**Hand-over note: tracked base for the training centres**

I visited a group of technical training centres that runs its own robot labs and student contests. They want a metal tracked robot chassis to carry lidars, cameras and small arms, because their wheeled bases hang up on door sills and loose ground. They would take about 500 a year. Their own technicians do the repairs with ordinary hand tools, so worn running parts must be cheap, few in kind and replaceable one at a time.

What they need:

- 20 kg of payload on a flat top, for one hour on level floor with their computer running.
- At least 0.5 m/s laden, turning on the spot on carpet and concrete.
- 15° ramps and 50 mm steps, laden. It must pass over an object 50 mm high and 200 mm wide between the tracks.
- It is stored in a locker bay of 600 x 420 x 140 mm. One person lifts it: 6.5 kg at most, empty.
- A hand-operated stop that works even when the software hangs. Stopped and laden on the 15° ramp it may creep, but below 0.2 m/s.
- Indoor floors and dry soil. No rain.

What it must fit:

- Their brackets use 4 mm holes at 12.5 mm pitch, in rows 30 mm apart.
- Their computer takes 9 to 13 V, 25 W on average and 3 A at most, and talks over a serial line.
- Their chargers give 12.6 V at 2 A through a 5.5 x 2.1 mm barrel plug.

The price they accept leaves us a works cost of about 500 euros, with everything but the computer. We are a sheet-metal and turning shop. This job can carry two dedicated production tools and no more, and the fitters assemble by hand, without welding.

# The design

**What the ground asks of it**

I budget 5 kg for the chassis, keep half a kilo in reserve and size the drive for 25.5 kg laden, or 250 N. I allow a tenth of the weight as track drag. On the 15° ramp the pull is 250 x (0.259 + 0.097) = 89 N, or 44.5 N a track. The worst load on a road wheel comes when the base balances on a step's edge and one wheel on each side carries everything: 125 N a wheel with the payload centred.

The step shapes the nose. If its edge meets a wheel head-on, the track has to lift the base almost vertically. I therefore raise the end wheels to 81 mm and let the track rise to them from the ground run as a straight ramp, up to about 62 mm. A 50 mm edge always meets the ramp. The driven sprocket is raised too, at the rear, so on floors and ramps its shaft carries track pull and none of the weight.

Length is a trade. Turning on the spot drags the ground run sideways, and the torque grows with its length. Filling the 600 mm bay would add 56 mm of contact and about 14% of torque. I stop at 403 mm between the first and last road wheels, with the tracks 322 mm apart.

**Sixteen wheels and no springs**

Sprung arms would ride better, but they mean sixteen arms, sixteen springs and their pivots to buy and repair. The cost aim rules them out, so the axles are fixed to the side plates. Four wheels a side would leave 88 mm of track hanging between rims, where a step's edge pushes it up toward the frame. Eight at 57.6 mm pitch leave 11.6 mm.

Road wheels, return rollers and idlers are one design, 22 in all. A solid turned wheel would need a deep groove for the track's guide horns. Instead, two 2 mm discs stand 16 mm apart on three bought brass posts, and the gap is the groove. That makes 22,000 discs a year, which earns one of my two tools, a press tool. Each wheel runs on two shielded 624 bearings in a turned hub. One is pressed in. The other slides up to a sleeve between the inner rings and is bonded there, so length errors don't load the balls.

An M4 screw clamps bearings, sleeve and a turned spacer to the side plate. The load sits 30.5 mm outside the plate, so a road wheel's axle takes 125 x 30.5 = 3.8 N m. The spacer's 16 mm foot spreads that.

**A track that can be mended**

A one-piece rubber belt is quiet, but a single tear scraps it. I choose moulded acetal links on 1.5 mm stainless pins: 139 a side, 139,000 a year, and the second tool. A damaged link is punched out and replaced. Each pin's knurl bites in one link and the pin turns freely in the next.

The idler's axle slides 10 mm in a slot. That takes up about 16 mm of track, nearly two links. A new track is taut at about 242 mm from the middle, leaving just under 3 mm of slot. After that a worn track loses one link.

**Two motors end to end**

At 8.4 mm pitch, 16 teeth put the pins on a radius of 21.5 mm. The ramp needs 44.5 x 0.0215 = 0.96 N m from each sprocket. I buy 37 mm gear motors, 50:1, with encoders: 1.1 N m at 335 rpm, and 2.2 N m for ten seconds at a 12 A limit. That speed is 335 x 16 x 8.4 / 60 = 750 mm/s. A 100:1 box would halve it and miss the speed target. I estimate 1.7 N m for a 60 mm step, and 1.4 to 2.2 N m for turning on the spot at a friction of 0.6 to 1.0. Both need testing.

Each motor takes about 95 mm of width with its encoder, so two lie end to end in the 255 mm between the plates. An outboard bearing for the sprocket would need another bracket outside the track, so I let the sprocket overhang. At peak the pull is 2.2 / 0.0215 = 102 N. At 26.5 mm from the hub's inner end this bends the 6 mm shaft to about 127 MPa, before track tension. Whether the shaft stands that for life isn't shown: torque, track tension and fatigue are still to be added. The gearbox bush will wear.

The sprocket is two laser-cut 6061 plates. At 2,000 a year in two hole patterns they don't justify a tool. Torque goes from the shaft's flat through a set screw to the hub, by a dowel to the outer plate, and by three posts to the inner one.

**Frame, deck and power**

A 2.5 mm aluminium deck weighs about 0.8 kg. In steel it would gain about 1.5 kg, and the other sheet parts would add more, which breaks the 6.5 kg limit. The frame's sheet parts are all 5052, laser-cut, and folded except for the deck. With 196 N in the middle of a 240 mm span, and 200 mm of deck length carrying it, the stress is 196 x 240 / 4 / (200 x 2.5² / 6) = 56 MPa, with about 3 mm of sag. The deck carries the customer's hole rows, besides slots and scattered holes of 3 to 23 mm.

The 3 mm side plates are alike end to end, so one part serves both sides. Two folded trays tie them together with screws into clinch nuts. The height limit puts the battery and controller on these trays, under the deck, each below a sheet lid that keeps payload screws off. The front tray folds up into the control panel.

The chargers fix a lithium-ion pack with three cells in series: 10.8 V, 9 Ah, 97 Wh. Main switch and stop button sit in series with the coils of two relays. A dropped relay parts its motor from the controller and brakes it through 1 ohm, whatever the software does. Motor leads and encoder cables run forward beside the battery under straps and plug into the board's rear edge.

**Building and mending it**

Battery and controller go on their trays first. Each side plate gets its motor, sprocket and wheels on the bench. The sides are bolted to the trays, the tracks pinned and tensioned, the leads plugged, and the deck screwed on last with eight M4 screws. Nothing is welded. To change a wheel, a technician slackens the idler, punches out one track pin and undoes one axle screw and its nut.

**Check against the note**

- Payload 20 kg: met for the deck with the load over its middle: holes take 12 of the middle 200 mm, which makes the stress 60 MPa, and 5052-H32 yields at 160 or more. A load at the deck's end must still be worked out. The side plates under a cresting load are to be tested; I estimate they bear about twice that load.
- One hour: 97 Wh / 83 W = 1.2 h on paper, to be tested.
- Speed: met, 0.75 m/s at 12 V and about 0.6 near the end of a charge.
- 15° ramp: met on paper, 0.96 of 1.1 N m, where the ground grips with 0.3 or more. The margin is thin and rests on my allowance for track drag, so it is to be tested.
- 50 mm step and turning on the spot: to be tested. At a friction of 1.0 the turn uses all the peak torque. If it stalls there, it needs stronger gear motors.
- Object between the tracks: met, 61 mm under the lowest screw heads and 242 mm between the axle ends. Beside the tracks the side plates reach down to 20 mm.
- Locker: met, 544 x 367 x 120 mm over grousers and deck screws.
- Mass: met, 5 to 5.5 kg by estimate.
- Stop: met as a circuit. Creep on the ramp, by estimate 0.1 m/s, is to be tested. There is no holding brake.
- Brackets: met for one that stays within a group. Each hole group has six rows of five holes, all 30 mm apart, with the flange holes below them. A bracket that joins two groups misses its holes, since they lie 140 mm apart across the deck and 146 mm along it; does the buyer use any? If so, the groups must move to 137.5 and 150 mm apart. The deck's own screws take some of the outermost holes; a deck screw in the way can hold the bracket too.
- Computer: serial line and 3 A outlet met, voltage met on paper. A hard turn near the end of a charge pulls the pack below 9 V: three cells at 3.0 V give 9.0 V before any load. A bought converter on the board therefore steps up or down to 12 V for the outlet. With the pack at 7.5 V and an efficiency of 90%, 3 A at 12 V draws 36 / 0.9 / 7.5 = 5.3 A. A 4 A fuse ahead of it could trip, so it is a resettable one of 7 A. The converter's heat under the lid, up to 4 W, is to be tested.
- Charger: plug and voltage met. A charge takes at least 9 Ah / 2 A = 4.5 h, and the drop over the diode behind the jack leaves the pack a little short of full.
- Repair one part at a time: met for links, pins, wheel discs and sprocket plates. Missed for bearings, which are pressed and bonded and go out with their hub. A fit loose enough for hand tools would let them creep, so I ask the buyer: may a hub with its two bearings count as one spare? A motor is changed with its soldered leads, and its gearbox bush only with the motor. That is missed too, so I ask the same for a gear motor.
- Dry use: the running gear has no seals beyond the bearing shields, so rain stays excluded. Dry soil is open: dust can reach the motors' vents and the encoders from below, and a trial must settle whether they need a cover.
- Works cost: not costed. The single wheel design, fixed axles, overhung sprocket and only two tools serve it. It must be worked out before either tool is ordered.

Three weaknesses stay open. The gearbox bush is a wearing part. An unsprung base must not be dropped laden, yet coming down a 50 mm step is a small drop, whose blow has to be calculated. And the main fuse can be reached only with the deck and the controller's lid off; it must move unless the buyer agrees.

The model that follows has no bearing that can be changed alone. Next, and all before its release:

1. Get the buyer's answers on the hubs, gear motors, brackets and fuse.
2. Cost the parts and the hand assembly.
3. Work out the shaft, the deck's end and the drop.

design.py (build123d, millimetres) builds the pieces and their assembly, and ends with product, the parts list, where each made piece names the folder of its shop programs. Its other words: bodies: what moves as one, the first standing still; joins: how the copies of a body hold; joints: a tree, each at 0 in the pose drawn; holds_by: the pair that keeps a setting, or hand, or load; stops: copies that meet at the end of a range; couples: gears, screws, belts and cables; rolls: how it runs on the floor; cables: drawn only; order: each copy with the way it comes from, and how far; show: about six seconds of the product at work; along: threaded on before the wire is fixed; in_place: wound, tied or threaded where it sits; carries: the load of its use; yearly: how many are made in a year; spec: the ratings, loads, sizes and flows of such a product; drives: what moves each axis; tools: tool points with their payload; tolerances: datums, sizes and fits that matter, by piece. Part 1 of 2:

FILE: design.py
"""Tracked robot chassis: X across, Y forward, Z up, the motors at the rear."""

import math

from build123d import *


M3_HOLE, M4_HOLE, M4_CORE, AXLE_HOLE = 3.4, 4.5, 3.3, 4.3
CLINCH_HOLE = 5.4  # for a self-clinching nut M4
LEAD_IN = 0.3

# Track
LINK_PITCH = 8.4
TRACK_W = 45
TRACK_X = 161  # middle plane of a track and of its wheels
TRACK_LINKS = 139
KNUCKLE_R, KNUCKLE_GAP = 1.9, 0.3
RUN_H = 0.8  # the face that the wheels run on, above the pins
SHOE_T = 2.3
GROUSER_H = 6.2  # below the pins
GROUSER_W, GROUSER_BEVEL, TREAD_DRAFT = 3, 1.5, 4
RIB_X, RIB_W, RIB_H, RIB_FROM = 11.9, 1.9, 4.4, -0.6
STUD_X, STUD_W, STUD_H = 5.5, 3, 3.2
FREE_KNUCKLES = [(-13.2, -10.7), (-3.4, 3.4), (10.7, 13.2)]  # turn on the pin
TIGHT_KNUCKLES = [(-20, -16.8), (-7.4, -3.7), (3.7, 7.4), (16.8, 20)]  # carry the pin
BARRELS = [(-16.8, -13.5), (13.5, 16.8)]  # the outer knuckles run on into the tooth lanes, and the teeth push on them
WHEEL_LANE_W, LANE_GAP = 2.6, 1.1  # there the shoe comes close to the pins, so that the wheels run smoothly
TOOTH_LANE_W, TOOTH_LANE_DEEP, TOOTH_LANE_R = 3.6, 3.5, 0.6
MUD_WINDOW_W = 4.8
HORN_X, HORN_H, HORN_ROOT, HORN_TIP = 6.1, 5.5, (3, 3.6), (1.6, 1.6)
PIN_D, PIN_L, PIN_POINT, PIN_HEAD = 1.5, 40, 0.3, (2.6, 0.4)
KNURL_D, KNURL_L = 1.65, 4  # under the head: only this bites, in one outer knuckle
PIN_FREE_D, PIN_TIGHT_D, PIN_LEAD_IN = 1.7, 1.55, 0.25
# y, diameter and mouth of each bore: the free one is set in by its play, so that a taut track has the pitch
PIN_HOLES = [((PIN_FREE_D - PIN_D) / 2, PIN_FREE_D, FREE_KNUCKLES[-1][1]), (LINK_PITCH, PIN_TIGHT_D, TIGHT_KNUCKLES[-1][1])]
SHOE_FROM = KNUCKLE_R + KNUCKLE_GAP
SHOE_TO = LINK_PITCH - SHOE_FROM

# Wheels: road wheels, return rollers and idlers are alike
WHEEL_D = 46
DISC_T = 2
WHEEL_POST_L = 16
WHEEL_W = WHEEL_POST_L + 2 * DISC_T
POSTS, POST_R, POST_AF, POST_HOLE = 3, 11, 5.5, 3.2
WINDOW_IN, WINDOW_OUT, WINDOW_ARC, WINDOW_CORNER = 13, 18.5, 68, 1.5
BEARING_BORE, BEARING_D, BEARING_W = 4, 13, 5  # 624, shielded and greased
BEARING_INNER_D, BEARING_OUTER_BORE = 6.9, 7.4
DISC_BORE = 13.1  # centred by the bearing
HUB_D, HUB_BORE = 15.5, 11
HUB_SEAT_D, HUB_SEAT_L = BEARING_D - 0.015, BEARING_W - DISC_T  # N7, since the outer ring turns
HUB_FLOAT_D, HUB_FLOAT_L = BEARING_D + 0.03, HUB_SEAT_L + 1  # the second bearing slides in until it meets the sleeve, and retaining compound holds it there
SPACER_D, SPACER_BORE = 10, 4.2
FOOT_D, FOOT_T = 16, 3  # spreads a wheel's overhung load into the side plate
SPACER_NOSE_D, SPACER_NOSE_L = 6.8, 2  # bears on a bearing's inner ring only
SLEEVE_L = WHEEL_W - 2 * BEARING_W
AXLE_STACK = SLEEVE_L + 2 * BEARING_W
IDLER_FOOT_D, IDLER_CLAMP_T, IDLER_SPIGOT_D, IDLER_SPIGOT_L = 24, 4, 12.3, 2  # foot and clamp bridge the slot
ROAD_WHEELS, ROAD_PITCH = 8, 57.6
ROAD_Z = GROUSER_H + RUN_H + WHEEL_D / 2
ROAD_YS = [(k - (ROAD_WHEELS - 1) / 2) * ROAD_PITCH for k in range(ROAD_WHEELS)]
UPPER_Z = 81  # sprockets, return rollers and idlers
ROLLER_Y = 67
WINDOW_ANGLES = [110, 40, 25, 100, 40, 75, 40, 100, 30, 45, 30]

# Sprockets
SPROCKET_Y = -245
TEETH = 16
PITCH_R = LINK_PITCH / 2 / math.sin(math.pi / TEETH)
SEAT_R, SEAT_ARC, FLANK_L, TIP_R, TIP_ROUND = KNUCKLE_R + 0.15, 130, 2.2, 24.6, 0.6
ROOT_R = PITCH_R - KNUCKLE_R - 0.05
SPROCKET_WINDOW_OUT = 17
SPROCKET_POST_L = 28
SPROCKET_W = SPROCKET_POST_L + 2 * DISC_T
DRIVE_D, DRIVE_BACK, DRIVE_PLAY = 15.5, 10.5, 0.3  # the hub goes through the inner plate and is screwed to the outer one
DRIVE_L = DRIVE_BACK + DISC_T + SPROCKET_POST_L
DRIVE_THREAD_L = 12
SET_SCREW_Z, SET_SCREW_L, SET_SCREW_ANGLES = 6.5, 5, (180, 60)  # one on the shaft's flat, and one that keeps the hub from rocking
DOWEL_D, DOWEL_L, DOWEL_X, DOWEL_PROUD = 2.5, 8, -5, 1.8  # carries the torque from the hub to the outer plate
DOWEL_SEAT_D, DOWEL_SEAT_L, DOWEL_HOLE = DOWEL_D - 0.02, 7, 2.7
PHASE_HOLE = (16, 2.5)  # x, diameter: a pin through both plates lines their teeth up while the screws are tightened
INNER_PLATE_HOLES = [(0, DRIVE_D + DRIVE_PLAY), PHASE_HOLE]
OUTER_PLATE_HOLES = [(0, AXLE_HOLE), (DOWEL_X, DOWEL_HOLE), PHASE_HOLE]

# Gear motor: the standard face of a 37 mm spur gearbox (six M3 on a circle of 31, a 6 mm D shaft), with a 550 can
GEARBOX_D, GEARBOX_L, SHAFT_OFFSET = 37, 26.5, 7
BOSS_D, BOSS_H = 12, 6.5
SHAFT_D, SHAFT_L, SHAFT_FLAT, SHAFT_FLAT_L = 6, 22, 5.4, 12
FACE_HOLES, FACE_R, FACE_THREAD_L = 6, 15.5, 3
CAN_D, CAN_L = 35.8, 57
FLUX_D, FLUX_FROM, FLUX_L, FLUX_SLIT = 37.6, 1.5, 33, 2
VENT_AT, VENT_L, VENT_W, VENT_DEEP = 42, 4, 14, 7
CAP_T, CAP_SEAM = 2, 0.4
END_BOSS_D, END_BOSS_H, TAG_X = 13, 2.5, 14
ENCODER_D, ENCODER_T, MAGNET_D, MAGNET_H = 36, 1.6, 14, 5
ENCODER_WAYS, XH_PITCH = 6, 2.5
ENCODER_SOCKET, ENCODER_SOCKET_Y = (17.5, 9, 5.6), 18.5  # JST XH; its mouth, from the motor's middle
MOTOR_Y = SPROCKET_Y + SHAFT_OFFSET

# Frame
SHEET_T = 2.5  # deck and cross members
SIDE_T, SIDE_BEND_R = 3, 3.75
DECK_L, DECK_W, DECK_Z, DECK_CORNER = 495, 258, 116, 7
FRAME_X = 130.5  # outer faces of the side plates
INNER_X = FRAME_X - SIDE_T
FLANGE_W = 17.5
FLANGE_Z = DECK_Z - SHEET_T
NOSE_Y, NOSE_HALF, NOSE_ROOT = 261, 11, 19.5  # the octagonal ends round the motor face
BELLY_Y = 222
LOBE_R, ARCH_R, OUTLINE_R = 10, 28, 2
BOSS_SLOT_W, BOSS_SLOT_L = 12.5, 10  # takes the motor's boss, or the idler's spigot
SPARE_HOLE_Z = 53  # under each return roller
SPACER_L = TRACK_X - WHEEL_W / 2 - FRAME_X
DRIVE_BORE_L = INNER_X + SHAFT_L - (TRACK_X - SPROCKET_W / 2 - DRIVE_BACK)  # the shaft's tip seats on the bore's floor, which sets the sprocket in the track's plane
GRID_YS = [73, 103, 133, 163, 193, 223]
GRID_X, GRID_PITCH, GRID_HOLES, GRID_HOLE = 70, 12.5, 5, 4
DECK_SCREW_X = GRID_X + (GRID_HOLES - 1) * GRID_PITCH
DECK_SCREW_YS = [s * y for s in (-1, 1) for y in (GRID_YS[0], GRID_YS[-1])]
FLANGE_HOLES = [(s * y, CLINCH_HOLE if s * y in DECK_SCREW_YS else M4_HOLE) for s in (-1, 1) for y in GRID_YS]  # y, diameter: one under every hole of the deck's outer row
CROSS_SLOT_X, CROSS_SLOT_L, CROSS_SLOT_W = 44.5, 36, 4
END_SLOT_Y, END_SLOT_L, END_SLOT_W = 237, 134, 3
CENTRE_HOLES = [(-217, 5), (-197, 23), (-134, 4), (-103, 14), (82, 4), (103, 14), (180, 23)]  # y, diameter
PAIRED_HOLES = [(43, -209, 5), (45, -198, 4), (29, -190, 3), (21, -177.5, 4), (20, -170, 4), (42, -149, 4), (21, -136.5, 4), (20, -121, 3), (20, -103, 4), (42, -88.5, 4),
                (26, 82, 4), (20, 103, 4), (42, 149, 4), (20, 160, 4), (20, 198, 4), (43, 209, 4)]  # x to each side, y, diameter
SINGLE_HOLES = [(-35, -86, 3), (25, -85, 3), (-111, -30, 4), (-108, 0, 4), (-111, 30, 4), (-32, -30, 5), (-16, -25, 3), (-35, -2, 3), (-15, 25, 3), (-30, 30, 4), (25, -30, 3),
                (25, -1, 3), (34, -42, 3), (44, -24, 3), (61, -30, 3), (44, 22, 5), (36, 47, 3), (91, -28, 3), (95, 22, 3), (107, -41, 3), (107, -1, 3), (107, 47, 3)]
MEMBER_W, MEMBER_Z, MEMBER_H = 80, 64, 29
MEMBER_SCREW_Y, MEMBER_SCREW_Z, MEMBER_CORNER = 28, 84, 4
REAR_Y = -122
FRONT_Y = 2 * MEMBER_SCREW_Y - REAR_Y  # shares a hole with the rear one, since one side plate serves both sides
MEMBER_TOP = MEMBER_Z + SHEET_T
SHELF_W, SHELF_FROM, PANEL_Y = 216, 127, 243  # the front cross member runs on as a shelf, which is folded up into the control panel
LID_T, LID_CORNER = 1.5, 3

# Battery, on the rear cross member under a lid whose skirts stop it fore and aft
BATTERY, BATTERY_EDGE, BATTERY_PLAY = (131, 75, 23), 3, 0.5
BATTERY_POST_L, BATTERY_POSTS = 28, [(x, y) for x in (-75, 75) for y in (-30, 30)]
SKIRT_GAP, SKIRT_NOTCH = 2, (20, 16)
BATTERY_LID_L, BATTERY_LID_W, BATTERY_LID_H = 162, BATTERY[1] + 2 * (BATTERY_PLAY + LID_T), LID_T + BATTERY_POST_L - SKIRT_GAP
STRAP_Y, STRAP_W, STRAP_T, SLOT_W = 18, 16, 1.2, 3
LOOM_X, LOOM, LOOM_STRAP_W = 96, (11, 4.4), 10  # each motor's leads are strapped down beside the battery

# Controller, on the front cross member under a lid
BOARD_L, BOARD_W, BOARD_T, BOARD_CORNER = 130, 110, 1.6, 3
BOARD_HOLES = [(x, y) for x in (-60, 60) for y in (-45, 45)]
STANDOFF_L, LID_POST_L, LID_STUD_L = 10, 25, 6
BOARD_Y, BOARD_Z = PANEL_Y - SHEET_T - 0.5 - BOARD_W / 2, MEMBER_TOP + STANDOFF_L
BOARD_TOP = BOARD_Z + BOARD_T
LID_Z, LID_EAVES, LID_SKIRT = BOARD_TOP + LID_POST_L, 5, 16
XT60, XT30, XH3, XH4, JACK = (15.5, 16, 8.3), (10.2, 12, 5.2), (9.9, 11.5, 6), (12.4, 11.5, 6), (9, 14.4, 11)  # width, depth, height
XT60_PITCH, XT30_PITCH, XT60_PINS, XT30_PINS = 7.2, 5, 16.4, 14.1  # the pins, and how far behind the mouth they stand
XT60_HOLE, XT30_HOLE, LEAD_HOLE = 2.7, 1.9, 1.6
JACK_LEGS = [(0, -13.7), (0, -7.7), (-4.7, -10.7)]  # from its mouth
JACK_BORE, JACK_PIN, JACK_DEEP, JACK_Z = 6.3, 2, 9.5, 6.5  # for a barrel plug 5.5 x 2.1
MOTOR_SOCKET_X, SIGNAL_SOCKET_X = 37, 19  # on the rear edge, to each side of the battery's
SERIAL_X, OUTLET_X, JACK_X = -28, 28, 47  # on the front edge, behind windows in the panel
FUSE_AT, FUSE_HOLDER, FUSE_PEG_HOLE, FUSE_LEG_HOLE = (-XT60_PITCH / 2, -24), (6, 20, 17.5), 2.4, 1.4
FUSE_LEGS = [(x, s * y) for x in (-1.25, 1.25) for y in (2.9, 6.4) for s in (-1, 1)]
FUSE, FUSE_SUNK = (3.8, 14.5, 12.3), 8.2  # ISO 8820-3 blade fuse, drawn without its blades
CONVERTER, CONVERTER_AT = (78, 47, 1.6), (0, 13.5)  # a board of its own, between the fuse and the front sockets' pins
CONVERTER_PINS, CONVERTER_COLLAR, CONVERTER_COIL = (70, 36), (4, 4, 3), (20, 20, 12)
LEAD_PADS_X, LEAD_PADS_YS = 60.5, (1, -3.8)  # where the leads of switch and stop button enter the board
SOCKET_WALL, SOCKET_DEEP, PLUG_GRIP, PLUG_TIGHT = 0.9, 6.5, 7, 0.04
BATTERY_LEAD_D, MOTOR_LEAD_D, ENCODER_CABLE_D, PANEL_LEAD_D = 3.6, 3, 4, 2
BATTERY_BOW = 15  # slack, so that the plug can be drawn

# Control panel, at the nose
PANEL_TOP, PANEL_WINDOW, WINDOW_Z = LID_Z - 0.6, 14, BOARD_TOP + 6
CONTROL_X, CONTROL_Z = 87, 85  # main switch on the right, stop button on the left
SWITCH_TERMINAL, STOP_TERMINAL, TERMINAL_GAP = (4.5, 9, 21), (3, 5, 18), 1  # insulated push-on terminals

# Main switch: a snap-in rocker
SWITCH_L = 31  # rim length, in front of the panel
SWITCH_W = 25  # rim width
SWITCH_RIM = 2.2  # rim thickness
SWITCH_CUT_L = 28.5  # cut-out length
SWITCH_CUT_W = 22  # cut-out width
SWITCH_PANEL_MIN = 0.8  # thinnest panel
SWITCH_PANEL_MAX = 3  # thickest panel
SWITCH_DEPTH = 17  # body depth behind the panel's front, without the tabs
SWITCH_TILT = 8  # tilt of the rocker to either side
SWITCH_TAB = (0.8, 6.3, 9)  # thickness, width and length of the push-on tabs
SWITCH_TABS = [[0, 0], [10, 0]]  # tabs' places, x and y

# Emergency stop: a latching mushroom button for a 16 mm hole
STOP_D, STOP_HOLE, STOP_THREAD_L = 16, 16.2, 9.5
STOP_COLLAR, STOP_COLLAR_H = 20, 5
STOP_NUT_H, STOP_NUT_AT = 4, 2  # the nut as sold, set for a panel of 2
STOP_HEAD, STOP_HEAD_H, STOP_STEM, STOP_RISE, STOP_TRAVEL = 30, 14, 13.1, 27, 4
STOP_DEEP, STOP_COUPLING_H, STOP_BLOCK = 28, 6, (8.8, 17.8)  # behind the panel's front; two contact blocks side by side
STOP_TAB, STOP_TAB_PITCH = (0.5, 2.8, 6), 13.3

# Fasteners: head diameter, head height, key; width across flats, height of the hexagon, whole height
CAP_HEADS = {3: (5.5, 3, 2.5), 4: (7, 4, 3)}
NUT_AF, NUT_HEX_H, NUT_H = 7, 3.2, 5
CLINCH_D, CLINCH_H, CLINCH_SHANK_L = 7.9, 2, 0.9

SIDES = (-1, 1)  # left, right
FLIP = Rot(180, 0, 0)
UP = (Align.CENTER, Align.CENTER, Align.MIN)
DOWN = (Align.CENTER, Align.CENTER, Align.MAX)


def polar(r, degrees):
    return Vector(r * math.cos(math.radians(degrees)), r * math.sin(math.radians(degrees)))


def track_line(idler_y):
    """The pins' line from the front end of the ground run, over the top, to its rear end: (length, point at a distance) for each arc and straight."""
    flat = WHEEL_D / 2 + RUN_H
    wrap = math.hypot(flat, LINK_PITCH / 2)
    half = math.asin(LINK_PITCH / 2 / wrap)
    rounds = [(ROAD_YS[-1], ROAD_Z, wrap), (idler_y, UPPER_Z, wrap), (ROLLER_Y, UPPER_Z + flat, 0), (-ROLLER_Y, UPPER_Z + flat, 0), (SPROCKET_Y, UPPER_Z, PITCH_R), (ROAD_YS[0], ROAD_Z, wrap)]
    on = lambda c, a: (c[0] + c[2] * math.sin(a), c[1] - c[2] * math.cos(a))
    parts, heading = [], half
    for here, there in zip(rounds, rounds[1:] + [None]):
        leave = math.tau
        if there:
            dy, dz = there[0] - here[0], there[1] - here[1]
            leave = (math.atan2(dz, dy) - math.asin((there[2] - here[2]) / math.hypot(dy, dz))) % math.tau
        if here[2]:
            parts.append((here[2] * (leave - heading), lambda s, c=here, a=heading: on(c, a + s / c[2])))
        if there:
            parts.append((math.dist(on(here, leave), on(there, leave)), lambda s, p=on(here, leave), a=leave: (p[0] + s * math.cos(a), p[1] + s * math.sin(a))))
        heading = leave
    return parts


def track_pins(idler_y):
    """Every pin (y, z) of a taut track, one pitch apart, and once more the place where it should close."""
    parts = track_line(idler_y)

    def spot(s):
        for length, point in parts[:-1]:
            if s <= length:
                return point(s)
            s -= length
        return parts[-1][1](s)

    ground = round((ROAD_YS[-1] - ROAD_YS[0]) / LINK_PITCH) + 1
    pins, s = [((k - ground / 2) * LINK_PITCH, GROUSER_H) for k in range(ground + 1)], 0
    while len(pins) <= TRACK_LINKS:
        for _ in range(6):
            s += LINK_PITCH - math.dist(pins[-1], spot(s))
        pins.append(spot(s))
    return pins


def taut_idler():
    """The idler's place in its slot at which the track closes."""
    near, far = -SPROCKET_Y - BOSS_SLOT_L, -SPROCKET_Y
    for _ in range(16):
        pins = track_pins(middle := (near + far) / 2)
        near, far = (middle, far) if pins[-1][0] > pins[0][0] else (near, middle)
    return middle


IDLER_Y = taut_idler()
WHEEL_PLACES = [(y, ROAD_Z) for y in ROAD_YS] + [(-ROLLER_Y, UPPER_Z), (ROLLER_Y, UPPER_Z), (IDLER_Y, UPPER_Z)]
PINS = track_pins(IDLER_Y)
LINKS = [(y, z, math.degrees(math.atan2(z1 - z, y1 - y))) for (y, z), (y1, z1) in zip(PINS, PINS[1:])]
REAR_PIN = min(PINS)
SPROCKET_ANGLE = math.degrees(math.atan2(REAR_PIN[1] - UPPER_Z, REAR_PIN[0] - SPROCKET_Y))


def tooth_lanes():
    """Room for the sprocket's teeth, from barrel to barrel; the grouser bridges it."""
    with BuildPart() as room:
        with Locations(*[(s * (SPROCKET_W - DISC_T) / 2, LINK_PITCH / 2, -TOOTH_LANE_DEEP) for s in SIDES]):
            Box(TOOTH_LANE_W, LINK_PITCH, GROUSER_H, align=UP)
        fillet(room.edges().filter_by(Axis.Y).group_by(Axis.Z)[0], TOOTH_LANE_R)
    return room.part


def grouser():
    with BuildPart() as bar:
        with BuildSketch():
            with Locations((0, SHOE_FROM + GROUSER_W / 2)):
                Rectangle(TRACK_W, GROUSER_W)
        extrude(amount=-GROUSER_H, taper=TREAD_DRAFT)
        chamfer(bar.edges().filter_by(Axis.Y).group_by(Axis.Z)[0], GROUSER_BEVEL)
    return bar.part


def pin_bore(y, d, mouth, reach):
    """One hinge's bore, out to that reach on both sides, with a lead-in at its mouths."""
    with BuildPart() as bore:
        with BuildSketch():
            Polygon((0, y), (reach, y), (reach, y + d / 2 + PIN_LEAD_IN), (mouth, y + d / 2 + PIN_LEAD_IN), (mouth - PIN_LEAD_IN, y + d / 2), (0, y + d / 2), align=None)
            mirror(about=Plane.YZ)
        revolve(axis=Axis((0, y, 0), (1, 0, 0)))
    return bore.part


def make_track_link():
    """X across; the free pin on the X axis, the tight one a pitch along Y; the wheels run on the +Z side."""
    middle = LINK_PITCH / 2
    with BuildPart() as link:
        with Locations((0, middle, RUN_H)):  # shoe
            Box(TRACK_W, SHOE_TO - SHOE_FROM, SHOE_T, align=DOWN)
            with Locations(*[(s * (WHEEL_W - DISC_T) / 2, 0) for s in SIDES]):
                Box(WHEEL_LANE_W, LINK_PITCH - 2 * LANE_GAP, SHOE_T, align=DOWN)
        for spans, y in ((FREE_KNUCKLES, 0), (TIGHT_KNUCKLES, LINK_PITCH)):
            for x0, x1 in spans:
                with BuildSketch(Plane.YZ.offset(x0)):
                    with Locations((y, 0)):
                        Circle(KNUCKLE_R)
                    with Locations(((y + middle) / 2, RUN_H - SHOE_T / 2)):
                        Rectangle(middle, SHOE_T)
                extrude(amount=x1 - x0)
        add(grouser())
        for x, w, h, y0 in ((RIB_X, RIB_W, RIB_H, RIB_FROM), (STUD_X, STUD_W, STUD_H, SHOE_FROM + GROUSER_W / 2)):  # ribs against side slip, tread studs
            for s in SIDES:
                with BuildSketch():
                    with Locations((s * x, (y0 + SHOE_TO) / 2)):
                        Rectangle(w, SHOE_TO - y0)
                extrude(amount=-h, taper=TREAD_DRAFT)
        for s in SIDES:  # guide horns
            for z, size in ((RUN_H, HORN_ROOT), (RUN_H + HORN_H, HORN_TIP)):
                with BuildSketch(Plane.XY.offset(z)):
                    with Locations((s * HORN_X, middle)):
                        Rectangle(*size)
            loft()
        add(tooth_lanes(), mode=Mode.SUBTRACT)
        for x0, x1 in BARRELS:
            with BuildSketch(Plane.YZ.offset(x0)):
                with Locations((LINK_PITCH, 0)):
                    Circle(KNUCKLE_R)
            extrude(amount=x1 - x0)
        with Locations((0, SHOE_FROM + GROUSER_W, 0)):
            Box(MUD_WINDOW_W, middle, GROUSER_H, align=(Align.CENTER, Align.MIN, Align.CENTER), mode=Mode.SUBTRACT)
        for hole in PIN_HOLES:
            add(pin_bore(*hole, TRACK_W / 2), mode=Mode.SUBTRACT)
    return link.part


def make_track_pin():
    """The head stands on z = 0. The knurl is drawn plain, over its crests"""
    with BuildPart() as pin:
        Cylinder(PIN_D / 2, PIN_L, align=DOWN)
        chamfer(pin.edges().sort_by(Axis.Z)[0], PIN_POINT)
        Cylinder(KNURL_D / 2, KNURL_L, align=DOWN)
        Cylinder(PIN_HEAD[0] / 2, PIN_HEAD[1], align=UP)
    return pin.part


def make_track_pins(side):
    """The loose pins of one track as they lie in it, heads outward, drawn as one set"""
    pin = make_track_pin()
    with BuildPart() as pins:
        with Locations(*[axle(side, PIN_L / 2, y, z) for y, z in PINS[1:]]):
            add(pin)
    return pins.part


def wheel_openings(window_out):
    """Three curved windows between three holes for the posts' screws."""
    with BuildSketch() as window:
        Circle(window_out)
        Circle(WINDOW_IN, mode=Mode.SUBTRACT)
        Polygon((0, 0), polar(WHEEL_D, -WINDOW_ARC / 2), polar(WHEEL_D, WINDOW_ARC / 2), align=None, mode=Mode.INTERSECT)
        fillet(window.vertices(), WINDOW_CORNER)
    with BuildSketch() as openings:
        with PolarLocations(0, POSTS, 180 / POSTS):
            add(window.sketch)
        with PolarLocations(POST_R, POSTS):
            Circle(POST_HOLE / 2)
    return openings.sketch


def make_wheel_disc():
    with BuildPart() as disc:
        with BuildSketch():
            Circle(WHEEL_D / 2)
            Circle(DISC_BORE / 2, mode=Mode.SUBTRACT)
            add(wheel_openings(WINDOW_OUT), mode=Mode.SUBTRACT)
        extrude(amount=DISC_T)
    return disc.part


def make_wheel_hub():
    with BuildPart() as hub:
        Cylinder(HUB_D / 2, WHEEL_POST_L, align=UP)
        Cylinder(HUB_BORE / 2, WHEEL_POST_L, align=UP, mode=Mode.SUBTRACT)
        Cylinder(HUB_SEAT_D / 2, HUB_SEAT_L, align=UP, mode=Mode.SUBTRACT)
        with Locations((0, 0, WHEEL_POST_L)):
            Cylinder(HUB_FLOAT_D / 2, HUB_FLOAT_L, align=DOWN, mode=Mode.SUBTRACT)
        rims = hub.edges().filter_by(GeomType.CIRCLE).group_by(Axis.Z)
        chamfer(rims[0] + rims[-1], LEAD_IN)
    return hub.part


def collar(d, thickness):
    """Radius and height of the corners of a chamfered disc that stands on z = 0."""
    return [(d / 2 - LEAD_IN, 0), (d / 2, LEAD_IN), (d / 2, thickness - LEAD_IN), (d / 2 - LEAD_IN, thickness)]


def nose(length):
    return [(SPACER_D / 2, length - SPACER_NOSE_L), (SPACER_NOSE_D / 2, length)]


STEM = [(SPACER_D / 2, FOOT_T), *nose(SPACER_L)]
SPIGOT = [(IDLER_SPIGOT_D / 2 - LEAD_IN, -IDLER_SPIGOT_L), (IDLER_SPIGOT_D / 2, LEAD_IN - IDLER_SPIGOT_L), (IDLER_SPIGOT_D / 2, 0)]
SLEEVE_OUTLINE = [(SPACER_NOSE_D / 2, 0), (SPACER_D / 2, SPACER_NOSE_L), *nose(SLEEVE_L)]  # nearly fills the hub, so that the axle finds it
AXLE_SPACER_OUTLINE = collar(FOOT_D, FOOT_T) + STEM
IDLER_SPACER_OUTLINE = SPIGOT + collar(IDLER_FOOT_D, FOOT_T) + STEM
IDLER_CLAMP_OUTLINE = collar(IDLER_FOOT_D, IDLER_CLAMP_T)


def spacer(outline):
    with BuildPart() as turned:
        with BuildSketch(Plane.XZ):
            Polygon((SPACER_BORE / 2, outline[0][1]), *outline, (SPACER_BORE / 2, outline[-1][1]), align=None)
        revolve(axis=Axis.Z)
        chamfer(turned.edges().filter_by(GeomType.CIRCLE).group_by(SortBy.RADIUS)[0], LEAD_IN)
    return turned.part


def make_bearing_sleeve():
    return spacer(SLEEVE_OUTLINE)


def make_axle_spacer():
    return spacer(AXLE_SPACER_OUTLINE)


def make_idler_spacer():
    return spacer(IDLER_SPACER_OUTLINE)


def make_idler_clamp():
    return spacer(IDLER_CLAMP_OUTLINE)


def sprocket_outline(holes):
    """Round seats for the track's barrels, straight flanks and pointed tips; a seat lies on +X."""
    step, bottom = 360 / TEETH, Vector(ROOT_R, 0)
    lip = Vector(ROOT_R + SEAT_R, 0) + polar(SEAT_R, 180 - SEAT_ARC / 2)
    shoulder = lip + polar(FLANK_L, 90 - SEAT_ARC / 2)
    turned = lambda p, k, way=1: Vector(p.X, way * p.Y).rotate(Axis.Z, k * step)
    with BuildSketch() as plate:
        with BuildLine():
            for k in range(TEETH):
                ThreePointArc(turned(lip, k, -1), turned(bottom, k), turned(lip, k))
                FilletPolyline(turned(lip, k), turned(shoulder, k), polar(TIP_R, (k + 0.5) * step), turned(shoulder, k + 1, -1), turned(lip, k + 1, -1), radius=TIP_ROUND)
        make_face()
        add(wheel_openings(SPROCKET_WINDOW_OUT), mode=Mode.SUBTRACT)
        for x, d in holes:
            with Locations((x, 0)):
                Circle(d / 2, mode=Mode.SUBTRACT)
    return plate.sketch


def make_inner_sprocket_plate():
    with BuildPart() as plate:
        extrude(sprocket_outline(INNER_PLATE_HOLES), amount=DISC_T, dir=(0, 0, 1))
    return plate.part


def make_outer_sprocket_plate():
    with BuildPart() as plate:
        extrude(sprocket_outline(OUTER_PLATE_HOLES), amount=DISC_T, dir=(0, 0, 1))
    return plate.part


def make_sprocket_hub():
    """The motor's end on z = 0; the shaft's flat faces -X."""
    with BuildPart() as hub:
        Cylinder(DRIVE_D / 2, DRIVE_L, align=UP)
        Cylinder(SHAFT_D / 2, DRIVE_BORE_L, align=UP, mode=Mode.SUBTRACT)  # 6 H7, for the motor's shaft
        with Locations((0, 0, DRIVE_L)):
            Cylinder(4 / 2, DRIVE_THREAD_L, align=DOWN, mode=Mode.SUBTRACT)  # M4
        with Locations((DOWEL_X, 0, DRIVE_L)):
            Cylinder(DOWEL_SEAT_D / 2, DOWEL_SEAT_L, align=DOWN, mode=Mode.SUBTRACT)
        rims = hub.edges().filter_by(GeomType.CIRCLE).group_by(Axis.Z)
        chamfer(rims[0] + rims[-1], LEAD_IN)
        Cylinder(M4_CORE / 2, DRIVE_L, align=UP, mode=Mode.SUBTRACT)
        with Locations(*[Location((0, 0, SET_SCREW_Z), (0, 0, angle)) for angle in SET_SCREW_ANGLES]):
            Cylinder(4 / 2, DRIVE_D, rotation=(0, 90, 0), align=UP, mode=Mode.SUBTRACT)  # M4
    return hub.part


def deck_outline():
    with BuildSketch() as deck:
        Rectangle(DECK_W, DECK_L)
        chamfer(deck.vertices(), DECK_CORNER)
        with Locations(*[(sx * (GRID_X + k * GRID_PITCH), sy * y) for sx in (-1, 1) for sy in (-1, 1) for y in GRID_YS for k in range(GRID_HOLES)]):
            Circle(GRID_HOLE / 2, mode=Mode.SUBTRACT)
        with Locations(*[(s * DECK_SCREW_X, y) for s in SIDES for y in DECK_SCREW_YS]):
            Circle(M4_HOLE / 2, mode=Mode.SUBTRACT)
        with Locations(*[(sx * CROSS_SLOT_X, sy * y) for sx in (-1, 1) for sy in (-1, 1) for y in GRID_YS[1:3]]):
            SlotOverall(CROSS_SLOT_L, CROSS_SLOT_W, mode=Mode.SUBTRACT)
        with Locations((0, -END_SLOT_Y), (0, END_SLOT_Y)):
            SlotOverall(END_SLOT_L, END_SLOT_W, mode=Mode.SUBTRACT)
        holes = [(0, y, d) for y, d in CENTRE_HOLES] + [(s * x, y, d) for x, y, d in PAIRED_HOLES for s in (-1, 1)] + SINGLE_HOLES
        for size in sorted({d for _, _, d in holes}):
            with Locations(*[(x, y) for x, y, d in holes if d == size]):
                Circle(size / 2, mode=Mode.SUBTRACT)
    return deck.sketch


def make_deck():
    with BuildPart() as deck:
        extrude(deck_outline(), amount=SHEET_T)
    return deck.part


def side_outline(top):
    """The side plate's upright face as (y, z), up to the height top. Both ends are alike, so one plate serves both sides."""
    arch_z = ROAD_Z - math.sqrt((LOBE_R + ARCH_R) ** 2 - (ROAD_PITCH / 2) ** 2)
    lobes = [Vector(y, ROAD_Z) for y in ROAD_YS[ROAD_WHEELS // 2:]]
    touch = lambda lobe, way: lobe + Vector(way * ROAD_PITCH / 2, arch_z - ROAD_Z) * (LOBE_R / (LOBE_R + ARCH_R))
    belly = Vector(BELLY_Y, UPPER_Z - NOSE_ROOT)
    rise = belly - lobes[-1]
    tangent = lobes[-1] + polar(LOBE_R, math.degrees(math.atan2(rise.Y, rise.X) - math.acos(LOBE_R / rise.length)))
    corners = [belly, (DECK_L / 2, UPPER_Z - NOSE_ROOT), (NOSE_Y, UPPER_Z - NOSE_HALF), (NOSE_Y, UPPER_Z + NOSE_HALF), (DECK_L / 2, UPPER_Z + NOSE_ROOT)]
    with BuildSketch() as face:
        with BuildLine():
            for lobe in lobes:
                ThreePointArc(touch(lobe, -1), lobe - Vector(0, LOBE_R), tangent if lobe is lobes[-1] else touch(lobe, 1))
            for lobe in lobes[:-1]:
                ThreePointArc(touch(lobe, 1), (lobe.X + ROAD_PITCH / 2, arch_z + ARCH_R), touch(lobe + Vector(ROAD_PITCH, 0), -1))
            FilletPolyline(tangent, *corners, (DECK_L / 2, top), radius=OUTLINE_R)
            mirror(about=Plane.YZ)
            ThreePointArc(touch(Vector(-lobes[0].X, ROAD_Z), 1), (0, arch_z + ARCH_R), touch(lobes[0], -1))
            Line((-DECK_L / 2, top), (DECK_L / 2, top))
        make_face()
        with Locations(*WHEEL_PLACES[:-1], (-ROLLER_Y, SPARE_HOLE_Z), (ROLLER_Y, SPARE_HOLE_Z)):
            Circle(AXLE_HOLE / 2, mode=Mode.SUBTRACT)
        with Locations(*[(s * (FRONT_Y + k * MEMBER_SCREW_Y), MEMBER_SCREW_Z) for s in (-1, 1) for k in (-3, -1, 1)]):
            Circle(M4_HOLE / 2, mode=Mode.SUBTRACT)
        with Locations(*[(s * (SPROCKET_Y + BOSS_SLOT_L / 2), UPPER_Z) for s in (-1, 1)]):
            SlotCenterToCenter(BOSS_SLOT_L, BOSS_SLOT_W, mode=Mode.SUBTRACT)
        with Locations((MOTOR_Y, UPPER_Z), (-MOTOR_Y, UPPER_Z)):
            with PolarLocations(FACE_R, FACE_HOLES, 30):
                Circle(M3_HOLE / 2, mode=Mode.SUBTRACT)
    return face.sketch


def make_side_plate():
    """The outer face on x = 0, the flange folded toward -X; heights as above the floor."""
    outer_r = SIDE_BEND_R + SIDE_T
    with BuildPart() as plate:
        with BuildSketch(Plane.YZ):
            add(side_outline(FLANGE_Z - outer_r))
        extrude(amount=-SIDE_T)
        with BuildSketch(Plane.XZ):
            with Locations((-outer_r, FLANGE_Z - outer_r)):
                Circle(outer_r)
                Circle(SIDE_BEND_R, mode=Mode.SUBTRACT)
                Rectangle(outer_r, outer_r, align=Align.MIN, mode=Mode.INTERSECT)
            with Locations((-outer_r, FLANGE_Z)):
                Rectangle(FLANGE_W - outer_r, SIDE_T, align=Align.MAX)
        extrude(amount=DECK_L / 2, both=True)
        for y, d in FLANGE_HOLES:
            with Locations((DECK_SCREW_X - FRAME_X, y, FLANGE_Z)):
                Cylinder(d / 2, SIDE_T, align=DOWN, mode=Mode.SUBTRACT)
    return plate.part


def battery_openings():
    """Slots for the straps of battery and cables, and holes for the lid's posts."""
    with BuildSketch() as openings:
        with Locations(*[(s * (BATTERY[0] + SLOT_W) / 2, t * STRAP_Y) for s in SIDES for t in SIDES]):
            RectangleRounded(SLOT_W, STRAP_W + 2, 1)
        with Locations(*[(s * LOOM_X + t * (LOOM[0] + SLOT_W) / 2, 0) for s in SIDES for t in SIDES]):
            RectangleRounded(SLOT_W, LOOM_STRAP_W + 2, 1)
        with Locations(*BATTERY_POSTS):
            Circle(M3_HOLE / 2)
    return openings.sketch


def controller_openings():
    with BuildSketch() as openings:
        with Locations(*[(x, y + BOARD_Y - FRONT_Y) for x, y in BOARD_HOLES]):
            Circle(M3_HOLE / 2)
    return openings.sketch


def panel_openings():
    """As (x, height above the cross member's underside)."""
    with BuildSketch() as openings:
        with Locations((CONTROL_X, CONTROL_Z - MEMBER_Z)):
            Rectangle(SWITCH_CUT_L + 0.2, SWITCH_CUT_W)  # the rocker switch snaps in; its wedges take the 0.2
        with Locations((-CONTROL_X, CONTROL_Z - MEMBER_Z)):
            Circle(STOP_HOLE / 2)
        with Locations(*[(x, WINDOW_Z - MEMBER_Z) for x in (SERIAL_X, OUTLET_X, JACK_X)]):
            RectangleRounded(PANEL_WINDOW, PANEL_WINDOW, 1.5)
    return openings.sketch


def fold(rear, front, height, thickness):
    """The section of a sheet that lies on the first axis from rear to front and has both ends folded up, at a radius of its thickness."""
    with BuildSketch() as section:
        for inset, mode in ((0, Mode.ADD), (thickness, Mode.SUBTRACT)):
            with Locations(((rear + front) / 2, height)):
                RectangleRounded(front - rear - 2 * inset, 2 * (height - inset), 2 * thickness - inset, mode=mode)
        with Locations((rear, 0)):
            Rectangle(front - rear, height, align=Align.MIN, mode=Mode.INTERSECT)
    return section.sketch


def cross_member():
    """A tray between the side plates, its underside on z = 0 and its ends folded up"""
    with BuildPart() as member:
        with BuildSketch(Plane.XZ):
            add(fold(-INNER_X, INNER_X, MEMBER_H, SHEET_T))
        extrude(amount=MEMBER_W / 2, both=True)
        fillet(member.edges().filter_by(Axis.X).group_by(Axis.Z)[-1], MEMBER_CORNER)
        with Locations(*[(0, s * MEMBER_SCREW_Y, MEMBER_SCREW_Z - MEMBER_Z) for s in SIDES]):
            Cylinder(CLINCH_HOLE / 2, 2 * FRAME_X, rotation=(0, 90, 0), mode=Mode.SUBTRACT)
    return member.part


def make_rear_cross_member():
    with BuildPart() as member:
        add(cross_member())
        extrude(battery_openings(), amount=SHEET_T, dir=(0, 0, 1), mode=Mode.SUBTRACT)
    return member.part


def make_front_cross_member():
    rear, front, height = SHELF_FROM - FRONT_Y, PANEL_Y - FRONT_Y, PANEL_TOP - MEMBER_Z
    with BuildPart() as member:
        with BuildSketch(Plane.YZ):  # shelf and panel
            add(fold(2 * rear, front, height, SHEET_T))
            split(bisect_by=Plane.YZ.offset(rear))
        extrude(amount=SHELF_W / 2, both=True)
        fillet(member.edges().filter_by(Axis.Y).group_by(Axis.Z)[-1] + member.edges().filter_by(Axis.Z).group_by(Axis.Y)[0], MEMBER_CORNER)
        with BuildSketch(Plane.XZ.offset(-front)):
            add(panel_openings())
        extrude(amount=SHEET_T, mode=Mode.SUBTRACT)
        add(cross_member())
        extrude(controller_openings(), amount=SHEET_T, dir=(0, 0, 1), mode=Mode.SUBTRACT)
    return member.part


def make_battery_lid():
    """Lies upside down on z = 0. The pack's leads leave through either notch"""
    with BuildPart() as lid:
        with BuildSketch(Plane.YZ):
            add(fold(-BATTERY_LID_W / 2, BATTERY_LID_W / 2, BATTERY_LID_H, LID_T))
        extrude(amount=BATTERY_LID_L / 2, both=True)
        fillet(lid.edges().filter_by(Axis.Y).group_by(Axis.Z)[-1], LID_CORNER)
        with BuildSketch(Plane.XZ):
            with Locations((0, BATTERY_LID_H)):
                RectangleRounded(SKIRT_NOTCH[0], 2 * SKIRT_NOTCH[1], LID_CORNER)
        extrude(amount=BATTERY_LID_W / 2, both=True, mode=Mode.SUBTRACT)
        with Locations(*BATTERY_POSTS):
            Cylinder(M3_HOLE / 2, LID_T, align=UP, mode=Mode.SUBTRACT)
    return lid.part


def make_controller_lid():
    """Lies upside down on z = 0. It overhangs the board all round and the panel in front; its skirt, on +Y, hangs over the rear sockets"""
    half = BOARD_W / 2 + LID_EAVES
    with BuildPart() as lid:
        with BuildSketch(Plane.YZ):
            add(fold(-2 * half, half, LID_SKIRT, LID_T))
            split(bisect_by=Plane.YZ.offset(-half))
        extrude(amount=BOARD_L / 2 + LID_EAVES, both=True)
        fillet(lid.edges().filter_by(Axis.Y).group_by(Axis.Z)[-1] + lid.edges().filter_by(Axis.Z).group_by(Axis.Y)[0], LID_CORNER)
        with Locations(*BOARD_HOLES):
            Cylinder(M3_HOLE / 2, LID_T, align=UP, mode=Mode.SUBTRACT)
    return lid.part


def make_controller_board():
    with BuildPart() as board:
        with BuildSketch():
            RectangleRounded(BOARD_L, BOARD_W, BOARD_CORNER)
            with Locations(*BOARD_HOLES):
                Circle(POST_HOLE / 2, mode=Mode.SUBTRACT)
            with Locations(FUSE_AT):
                Circle(FUSE_PEG_HOLE / 2, mode=Mode.SUBTRACT)
                with Locations(*FUSE_LEGS):
                    Circle(FUSE_LEG_HOLE / 2, mode=Mode.SUBTRACT)
            with Locations(CONVERTER_AT):
                with GridLocations(*CONVERTER_PINS, 2, 2):
                    Circle(LEAD_HOLE / 2, mode=Mode.SUBTRACT)
            with Locations(*[(s * XT60_PITCH / 2, XT60_PINS - BOARD_W / 2) for s in SIDES]):
                Circle(XT60_HOLE / 2, mode=Mode.SUBTRACT)
            with Locations(*[(s * MOTOR_SOCKET_X, XT30_PINS - BOARD_W / 2) for s in SIDES], (OUTLET_X, BOARD_W / 2 - XT30_PINS)):
                with GridLocations(XT30_PITCH, 0, 2, 1):
                    Circle(XT30_HOLE / 2, mode=Mode.SUBTRACT)
            with Locations(*[(s * LEAD_PADS_X, y) for s in SIDES for y in LEAD_PADS_YS], *[(JACK_X + x, BOARD_W / 2 + y) for x, y in JACK_LEGS]):
                Circle(LEAD_HOLE / 2, mode=Mode.SUBTRACT)
        extrude(amount=BOARD_T)
    return board.part


def make_gearbox():
    """The face on z = 0, the shaft on +Z, the gearbox's middle toward +Y."""
    with BuildPart() as box:
        with Locations((0, SHAFT_OFFSET, 0)):
            Cylinder(GEARBOX_D / 2, GEARBOX_L, align=DOWN)
            chamfer(box.edges().filter_by(GeomType.CIRCLE), 0.5)
            with PolarLocations(FACE_R, FACE_HOLES):
                Cylinder(3 / 2, FACE_THREAD_L + 0.5, align=DOWN, mode=Mode.SUBTRACT)  # M3
        Cylinder(BOSS_D / 2, BOSS_H, align=UP)
        chamfer(box.edges().sort_by(Axis.Z)[-1], 1)
        Cylinder(SHAFT_D / 2 + 0.02, 2 * BOSS_H, mode=Mode.SUBTRACT)
    return box.part


def make_motor_shaft():
    """The flat faces -X."""
    with BuildPart() as shaft:
        with Locations((0, 0, SHAFT_L)):
            Cylinder(SHAFT_D / 2 - 0.01, SHAFT_L + BOSS_H - 0.1, align=DOWN)
        chamfer(shaft.edges().sort_by(Axis.Z)[-1], 0.5)
        with Locations((SHAFT_D / 2 - SHAFT_FLAT, 0, SHAFT_L)):
            Box(SHAFT_D, SHAFT_D, SHAFT_FLAT_L, align=(Align.MAX, Align.CENTER, Align.MAX), mode=Mode.SUBTRACT)
    return shaft.part


def make_motor_can():
    """The front on z = 0; a split flux sleeve, two vents, the end cap's seam, the rear bearing and two tags."""
    with BuildPart() as can:
        with Locations((0, 0, -FLUX_FROM)):
            Cylinder(FLUX_D / 2, FLUX_L, align=DOWN)
        with Locations((0, -FLUX_D / 2, 0)):
            Box(FLUX_SLIT, FLUX_D / 2, CAN_L, align=DOWN, mode=Mode.SUBTRACT)
        Cylinder(CAN_D / 2, CAN_L, align=DOWN)
        fillet(can.edges().sort_by(Axis.Z)[-1], 1)
        with Locations(*[(s * CAN_D / 2, 0, -VENT_AT) for s in (-1, 1)]):
            Box(2 * VENT_DEEP, VENT_W, VENT_L, mode=Mode.SUBTRACT)
        with BuildSketch(Plane.XY.offset(CAP_T - CAN_L)):
            Circle(CAN_D / 2)
            Circle(CAN_D / 2 - CAP_SEAM, mode=Mode.SUBTRACT)
        extrude(amount=CAP_SEAM, mode=Mode.SUBTRACT)
        with Locations((0, 0, -CAN_L)):
            Cylinder(END_BOSS_D / 2, END_BOSS_H, align=DOWN)
        with Locations(*[(s * TAG_X, 0, -CAN_L) for s in (-1, 1)]):
            Box(0.5, 4, END_BOSS_H + ENCODER_T + 4, align=DOWN)
    return can.part


def make_encoder():
    """The board on the motor's rear bearing and tags, with the magnet disc, two Hall sensors and a row of solder pins."""
    with BuildPart() as encoder:
        Cylinder(ENCODER_D / 2, ENCODER_T, align=DOWN)
        with Locations(*[(s * TAG_X, 0, 0) for s in (-1, 1)]):
            Box(0.5, 4, ENCODER_T, align=DOWN, mode=Mode.SUBTRACT)
        with Locations((0, 0, -ENCODER_T)):
            Cylinder(2, MAGNET_H + 2, align=DOWN)
            with Locations((0, 0, -1)):
                Cylinder(MAGNET_D / 2, MAGNET_H, align=DOWN)
            with PolarLocations(MAGNET_D / 2 + 1.5, 2, 225, 180):
                Box(1.5, 4, MAGNET_H + 1, align=DOWN)
            with Locations((0, 3.5 - ENCODER_D / 2, 0)):
                Box(ENCODER_WAYS * XH_PITCH, 2.5, 0.8, align=DOWN)
                with GridLocations(XH_PITCH, 0, ENCODER_WAYS, 1):
                    Cylinder(0.7, 2.2, align=DOWN)
    return encoder.part


def keyed_mouth(size, over=0):
    """The section of a socket's mouth, with one corner cut so that the plug enters one way only."""
    with BuildSketch(Plane.XZ) as mouth:
        with Locations((0, size[2] / 2)):
            Rectangle(size[0] - 2 * SOCKET_WALL + over, size[2] - 2 * SOCKET_WALL + over)
        chamfer(mouth.vertices().group_by(Axis.Y)[-1].sort_by(Axis.X)[-1], 1.2)
    return mouth.sketch


def make_socket(size):
    """Lies on z = 0; its mouth is on y = 0 and faces +Y."""
    with BuildPart() as socket:
        Box(*size, align=(Align.CENTER, Align.MAX, Align.MIN))
        extrude(keyed_mouth(size), amount=SOCKET_DEEP, dir=(0, -1, 0), mode=Mode.SUBTRACT)
    return socket.part


def make_plug(size):
    """As it sits in the socket of that size."""
    with BuildPart() as plug:
        with Locations((0, 0, size[2] / 2)):
            Box(size[0] - SOCKET_WALL, PLUG_GRIP, size[2] - 0.4, align=(Align.CENTER, Align.MIN, Align.CENTER))
        fillet(plug.edges().filter_by(Axis.Y), 0.8)
        extrude(keyed_mouth(size, PLUG_TIGHT), amount=SOCKET_DEEP - 0.3, dir=(0, -1, 0))
    return plug.part


def make_charge_jack():
    """Lies on z = 0; its mouth is on y = 0 and faces +Y."""
    with BuildPart() as jack:
        Box(*JACK, align=(Align.CENTER, Align.MAX, Align.MIN))
        with BuildSketch(Plane.XZ):
            with Locations((0, JACK_Z)):
                Circle(JACK_BORE / 2)
                Circle(JACK_PIN / 2, mode=Mode.SUBTRACT)
        extrude(amount=JACK_DEEP, mode=Mode.SUBTRACT)
    return jack.part


def make_fuse_holder():
    with BuildPart() as holder:
        Box(*FUSE_HOLDER, align=UP)
        with Locations((0, 0, FUSE_HOLDER[2])):
            Box(FUSE[0] - PLUG_TIGHT, FUSE[1] - PLUG_TIGHT, FUSE_SUNK, align=DOWN, mode=Mode.SUBTRACT)
    return holder.part


def make_fuse():
    with BuildPart() as fuse:
        Box(*FUSE, align=UP)
        with Locations((0, 0, FUSE[2])):
            Box(FUSE_HOLDER[0] - 0.9, FUSE_HOLDER[1] - 0.9, 2, align=DOWN)
    return fuse.part


def make_converter():
    """Stands on z = 0 on the collars of its pins; of its components only the coil is drawn."""
    with BuildPart() as converter:
        with Locations((0, 0, CONVERTER_COLLAR[2])):
            Box(*CONVERTER, align=UP)
            Box(CONVERTER_COIL[0], CONVERTER_COIL[1], CONVERTER[2] + CONVERTER_COIL[2], align=UP)
        with GridLocations(*CONVERTER_PINS, 2, 2):
            Box(*CONVERTER_COLLAR, align=UP)
    return converter.part


def make_switch_housing():
    with BuildPart() as housing:
        with Locations((0, 0, SWITCH_RIM / 2)):
            Box(SWITCH_L, SWITCH_W, SWITCH_RIM)
        fillet(housing.edges().filter_by(Axis.Z), 1)
        chamfer(housing.faces().sort_by(Axis.Z)[-1].edges(), 0.5)
        with Locations((0, 0, -SWITCH_DEPTH / 2)):
            Box(SWITCH_CUT_L - 0.3, SWITCH_CUT_W - 0.3, SWITCH_DEPTH)
        with BuildSketch(Plane.XZ):  # snap wedges at both ends; their slopes take every panel thickness
            end = SWITCH_CUT_L / 2 - 0.2
            Polygon((end, -SWITCH_PANEL_MIN), (end + 0.75, -SWITCH_PANEL_MAX - 0.4), (end, -SWITCH_DEPTH * 0.65), align=None)
            mirror(about=Plane.YZ)
        extrude(amount=SWITCH_CUT_W * 0.22, both=True)
        with Locations((0, 0, -2.5 - SWITCH_L / 10)):  # well for the rocker
            Box(SWITCH_CUT_L - 2.3, SWITCH_CUT_W - 1.7, SWITCH_L, align=(Align.CENTER, Align.CENTER, Align.MIN), mode=Mode.SUBTRACT)
        with Locations(Location((0, 0, SWITCH_RIM / 2), (90, 0, 0))):
            Cylinder(0.65, SWITCH_CUT_W - 0.8, mode=Mode.SUBTRACT)  # the rocker's pivots snap in here
        with Locations(*[(x, y, -SWITCH_DEPTH - SWITCH_TAB[2] / 2) for x, y in SWITCH_TABS]):
            Box(*SWITCH_TAB)
        with Locations(*[Location((x, y, -SWITCH_DEPTH - SWITCH_TAB[2] * 0.6), (0, 90, 0)) for x, y in SWITCH_TABS]):
            Cylinder(SWITCH_TAB[1] / 7, 2, mode=Mode.SUBTRACT)
    return housing.part


def make_switch_rocker():
    r, slope = SWITCH_CUT_L / 2 - 1.3, math.tan(math.radians(SWITCH_TILT))
    top = SWITCH_RIM / 2 + 0.3  # height of the V's bottom above the pivot
    with BuildPart() as level:
        with BuildSketch(Plane.XZ):
            Circle(r)
            Polygon((0, top), (r, top + r * slope), (r, -2), (-r, -2), (-r, top + r * slope), align=None, mode=Mode.INTERSECT)
        extrude(amount=SWITCH_CUT_W / 2 - 1, both=True)
        with Locations(Location((0, 0, 0), (90, 0, 0))):
            Cylinder(0.6, SWITCH_CUT_W - 0.9)
        with BuildSketch(Plane(Location((0.55 * r, 0, top + 0.55 * r * slope), (0, -SWITCH_TILT, 0)))):
            Rectangle(r * 0.4, 0.6)  # I: on
        extrude(amount=-0.2, mode=Mode.SUBTRACT)
        with BuildSketch(Plane(Location((-0.55 * r, 0, top + 0.55 * r * slope), (0, SWITCH_TILT, 0)))):
            Circle(r * 0.2)  # O: off
            Circle(r * 0.2 - 0.5, mode=Mode.SUBTRACT)
        extrude(amount=-0.2, mode=Mode.SUBTRACT)
    with BuildPart() as rocker:
        with Locations(Location((0, 0, SWITCH_RIM / 2), (0, -SWITCH_TILT, 0))):
            add(level.part)
    return rocker.part


def make_stop_body():
    """The collar seats on the panel's front, z = 0."""
    with BuildPart() as body:
        Cylinder(STOP_COLLAR / 2, STOP_COLLAR_H, align=UP)
        fillet(body.edges().group_by(Axis.Z)[-1], 1.2)
        Cylinder(STOP_D / 2, STOP_THREAD_L, align=DOWN)
        with Locations((0, 0, STOP_COLLAR_H)):  # the head's stem slides here
            Cylinder(STOP_STEM / 2 + 0.15, STOP_TRAVEL + 1, align=DOWN, mode=Mode.SUBTRACT)
    return body.part

def make_stop_head():
    with BuildPart() as head:
        with Locations((0, 0, STOP_RISE)):
            Cylinder(STOP_HEAD / 2, STOP_HEAD_H, align=DOWN)
            fillet(head.edges().group_by(Axis.Z)[-1], STOP_HEAD_H / 2)
            fillet(head.edges().group_by(Axis.Z)[0], 1.5)
            Cylinder(STOP_STEM / 2, STOP_RISE - STOP_COLLAR_H + 0.8, align=DOWN)
    return head.part


def make_stop_nut():
    with BuildPart() as nut:
        with Locations((0, 0, -STOP_NUT_AT)):
            Cylinder(STOP_COLLAR / 2, STOP_NUT_H, align=DOWN)
            with PolarLocations(STOP_COLLAR / 2, 12):
                Cylinder(1, STOP_NUT_H, align=DOWN, mode=Mode.SUBTRACT)
            Cylinder(STOP_D / 2, STOP_NUT_H, align=DOWN, mode=Mode.SUBTRACT)
    return nut.part


def make_stop_contacts():
    with BuildPart() as contacts:
        with Locations((0, 0, -STOP_THREAD_L)):
            Box(STOP_COLLAR, STOP_COLLAR, STOP_COUPLING_H, align=DOWN)
            fillet(contacts.edges().filter_by(Axis.Z), 2)
            with GridLocations(STOP_BLOCK[0], 0, 2, 1):
                Box(STOP_BLOCK[0] - 0.3, STOP_BLOCK[1], STOP_DEEP - STOP_THREAD_L, align=DOWN)
        with Locations((0, 0, -STOP_DEEP)):
            with GridLocations(STOP_BLOCK[0], STOP_TAB_PITCH, 2, 2):
                Box(*STOP_TAB, rotation=(0, 0, 90), align=DOWN)
    return contacts.part


def make_terminal(size, tab):
    """Pushed on a tab that points to -Z; its lead leaves the same way."""
    with BuildPart() as terminal:
        with Locations((0, 0, -TERMINAL_GAP)):
            Box(*size, align=DOWN)
        fillet(terminal.edges().filter_by(Axis.Z), 0.8)
        Box(tab[0] - PLUG_TIGHT, tab[1], tab[2], align=DOWN, mode=Mode.SUBTRACT)
    return terminal.part


def make_battery():
    with BuildPart() as pack:
        Box(*BATTERY, align=UP)
        fillet(pack.edges(), BATTERY_EDGE)
    return pack.part


def band(across, height, width, corner):
    """Round what lies on the cross member, whose top is z = 0, and through two slots under it."""
    with BuildPart() as loop:
        with BuildSketch(Plane.XZ):
            with Locations((0, (height - SHEET_T) / 2)):
                Rectangle(across, height + SHEET_T)
        extrude(amount=width / 2, both=True)
        fillet(loop.edges().filter_by(Axis.Y).group_by(Axis.Z)[-1], corner)
        offset(amount=STRAP_T, openings=loop.faces().filter_by(Axis.Y))
    return loop.part


def make_battery_strap():
    return band(BATTERY[0], BATTERY[2], STRAP_W, BATTERY_EDGE)


def make_cable_strap():
    return band(*LOOM, LOOM_STRAP_W, 1)


def make_bearing_inner_ring():
    with BuildPart() as ring:
        Cylinder(BEARING_INNER_D / 2, BEARING_W, align=UP)
        Cylinder(BEARING_BORE / 2, BEARING_W, align=UP, mode=Mode.SUBTRACT)
    return ring.part


def make_bearing_outer_ring():
    with BuildPart() as ring:
        Cylinder(BEARING_D / 2, BEARING_W, align=UP)
        chamfer(ring.edges().filter_by(GeomType.CIRCLE), 0.2)
        Cylinder(BEARING_OUTER_BORE / 2, BEARING_W, align=UP, mode=Mode.SUBTRACT)
    return ring.part


def make_post(length):
    """Hexagon standoff, M3 in both ends, with flats across X."""
    with BuildPart() as post:
        with BuildSketch():
            RegularPolygon(POST_AF / 2, 6, major_radius=False, rotation=30)
            Circle(3 / 2, mode=Mode.SUBTRACT)
        extrude(amount=length)
    return post.part


def make_lid_post():
    """Hexagon standoff with an M3 stud below z = 0."""
    with BuildPart() as post:
        add(make_post(LID_POST_L))
        Cylinder(3 / 2, 2 * LID_STUD_L)
    return post.part


def hex_socket(key, top, depth):
    with BuildPart() as socket:
        with BuildSketch(Plane.XY.offset(top)):
            RegularPolygon(key / 2, 6, major_radius=False)
        extrude(amount=-depth)
    return socket.part


def make_cap_screw(d, length):
    head_d, head_h, key = CAP_HEADS[d]
    with BuildPart() as screw:
        Cylinder(head_d / 2, head_h, align=UP)
        chamfer(screw.edges().sort_by(Axis.Z)[-1], d / 10)
        Cylinder(d / 2, length, align=DOWN)
        add(hex_socket(key, head_h, 0.55 * head_h), mode=Mode.SUBTRACT)
    return screw.part


def make_set_screw():
    with BuildPart() as screw:
        Cylinder(4 / 2, SET_SCREW_L, align=DOWN)
        chamfer(screw.edges().sort_by(Axis.Z)[0], 0.5)
        add(hex_socket(2, 0, 2.5), mode=Mode.SUBTRACT)
    return screw.part


def make_dowel():
    with BuildPart() as dowel:
        Cylinder(DOWEL_D / 2, DOWEL_L, align=UP)
        chamfer(dowel.edges().filter_by(GeomType.CIRCLE), DOWEL_D / 10)
    return dowel.part


def make_lock_nut():
    with BuildPart() as nut:
        with BuildSketch():
            RegularPolygon(NUT_AF / 2, 6, major_radius=False)
        extrude(amount=NUT_HEX_H)
        Cylinder(NUT_AF / 2 - 0.2, NUT_H, align=UP)
        fillet(nut.edges().sort_by(Axis.Z)[-1], 0.6)
        Cylinder(4 / 2, NUT_H, align=UP, mode=Mode.SUBTRACT)
    return nut.part


def make_clinch_nut():
    with BuildPart() as nut:
        Cylinder(CLINCH_D / 2, CLINCH_H, align=UP)
        Cylinder(CLINCH_HOLE / 2, CLINCH_SHANK_L, align=DOWN)
        Cylinder(4 / 2, 2 * CLINCH_H, mode=Mode.SUBTRACT)
    return nut.part


def axle(side, x, y, z, angle=90):
    """A frame at x from the middle with its Z pointing outward, and its X turned to that angle from forward toward up."""
    return Pos(side * x, y, z) * Rot(0, 90 * side, 0) * Rot(0, 0, 90 + side * angle)


def up(z):
    return Pos(0, 0, z)


def ring(r, count):
    return [Rot(0, 0, 360 * k / count) * Pos(r, 0, 0) for k in range(count)]


def ends(place, at, way):
    """A cable's point and heading, given in a piece's frame."""
    return ["frame", list((place * Pos(at)).position), list((place * Pos(way)).position - place.position)]


def bowed(start, end, rise):
    """A cable that runs forward, arched upward in its middle."""
    x, y, z = [(a + b) / 2 for a, b in zip(start[1], end[1])]
    return [start, ["frame", [x, y, z + rise], [0, 1, 0]], end]


def on_edge(x, way):
    """A socket on the board's front (1) or rear (-1) edge."""
    return BOARD * Pos(x, way * BOARD_W / 2, BOARD_T) * Rot(0, 0, 90 - 90 * way)


BOARD = Pos(0, BOARD_Y, BOARD_Z)
BATTERY_PLACE = Pos(0, REAR_Y, MEMBER_TOP)
SWITCH, STOP = [Pos(s * CONTROL_X, PANEL_Y, CONTROL_Z) * Rot(-90, 0, 0) for s in (1, -1)]
SWITCH_TERMINALS = [SWITCH * Pos(x, y, -SWITCH_DEPTH) for x, y in SWITCH_TABS]
STOP_TERMINALS = [STOP * Pos(-STOP_BLOCK[0] / 2, s * STOP_TAB_PITCH / 2, -STOP_DEEP) * Rot(0, 0, 90) for s in (1, -1)]
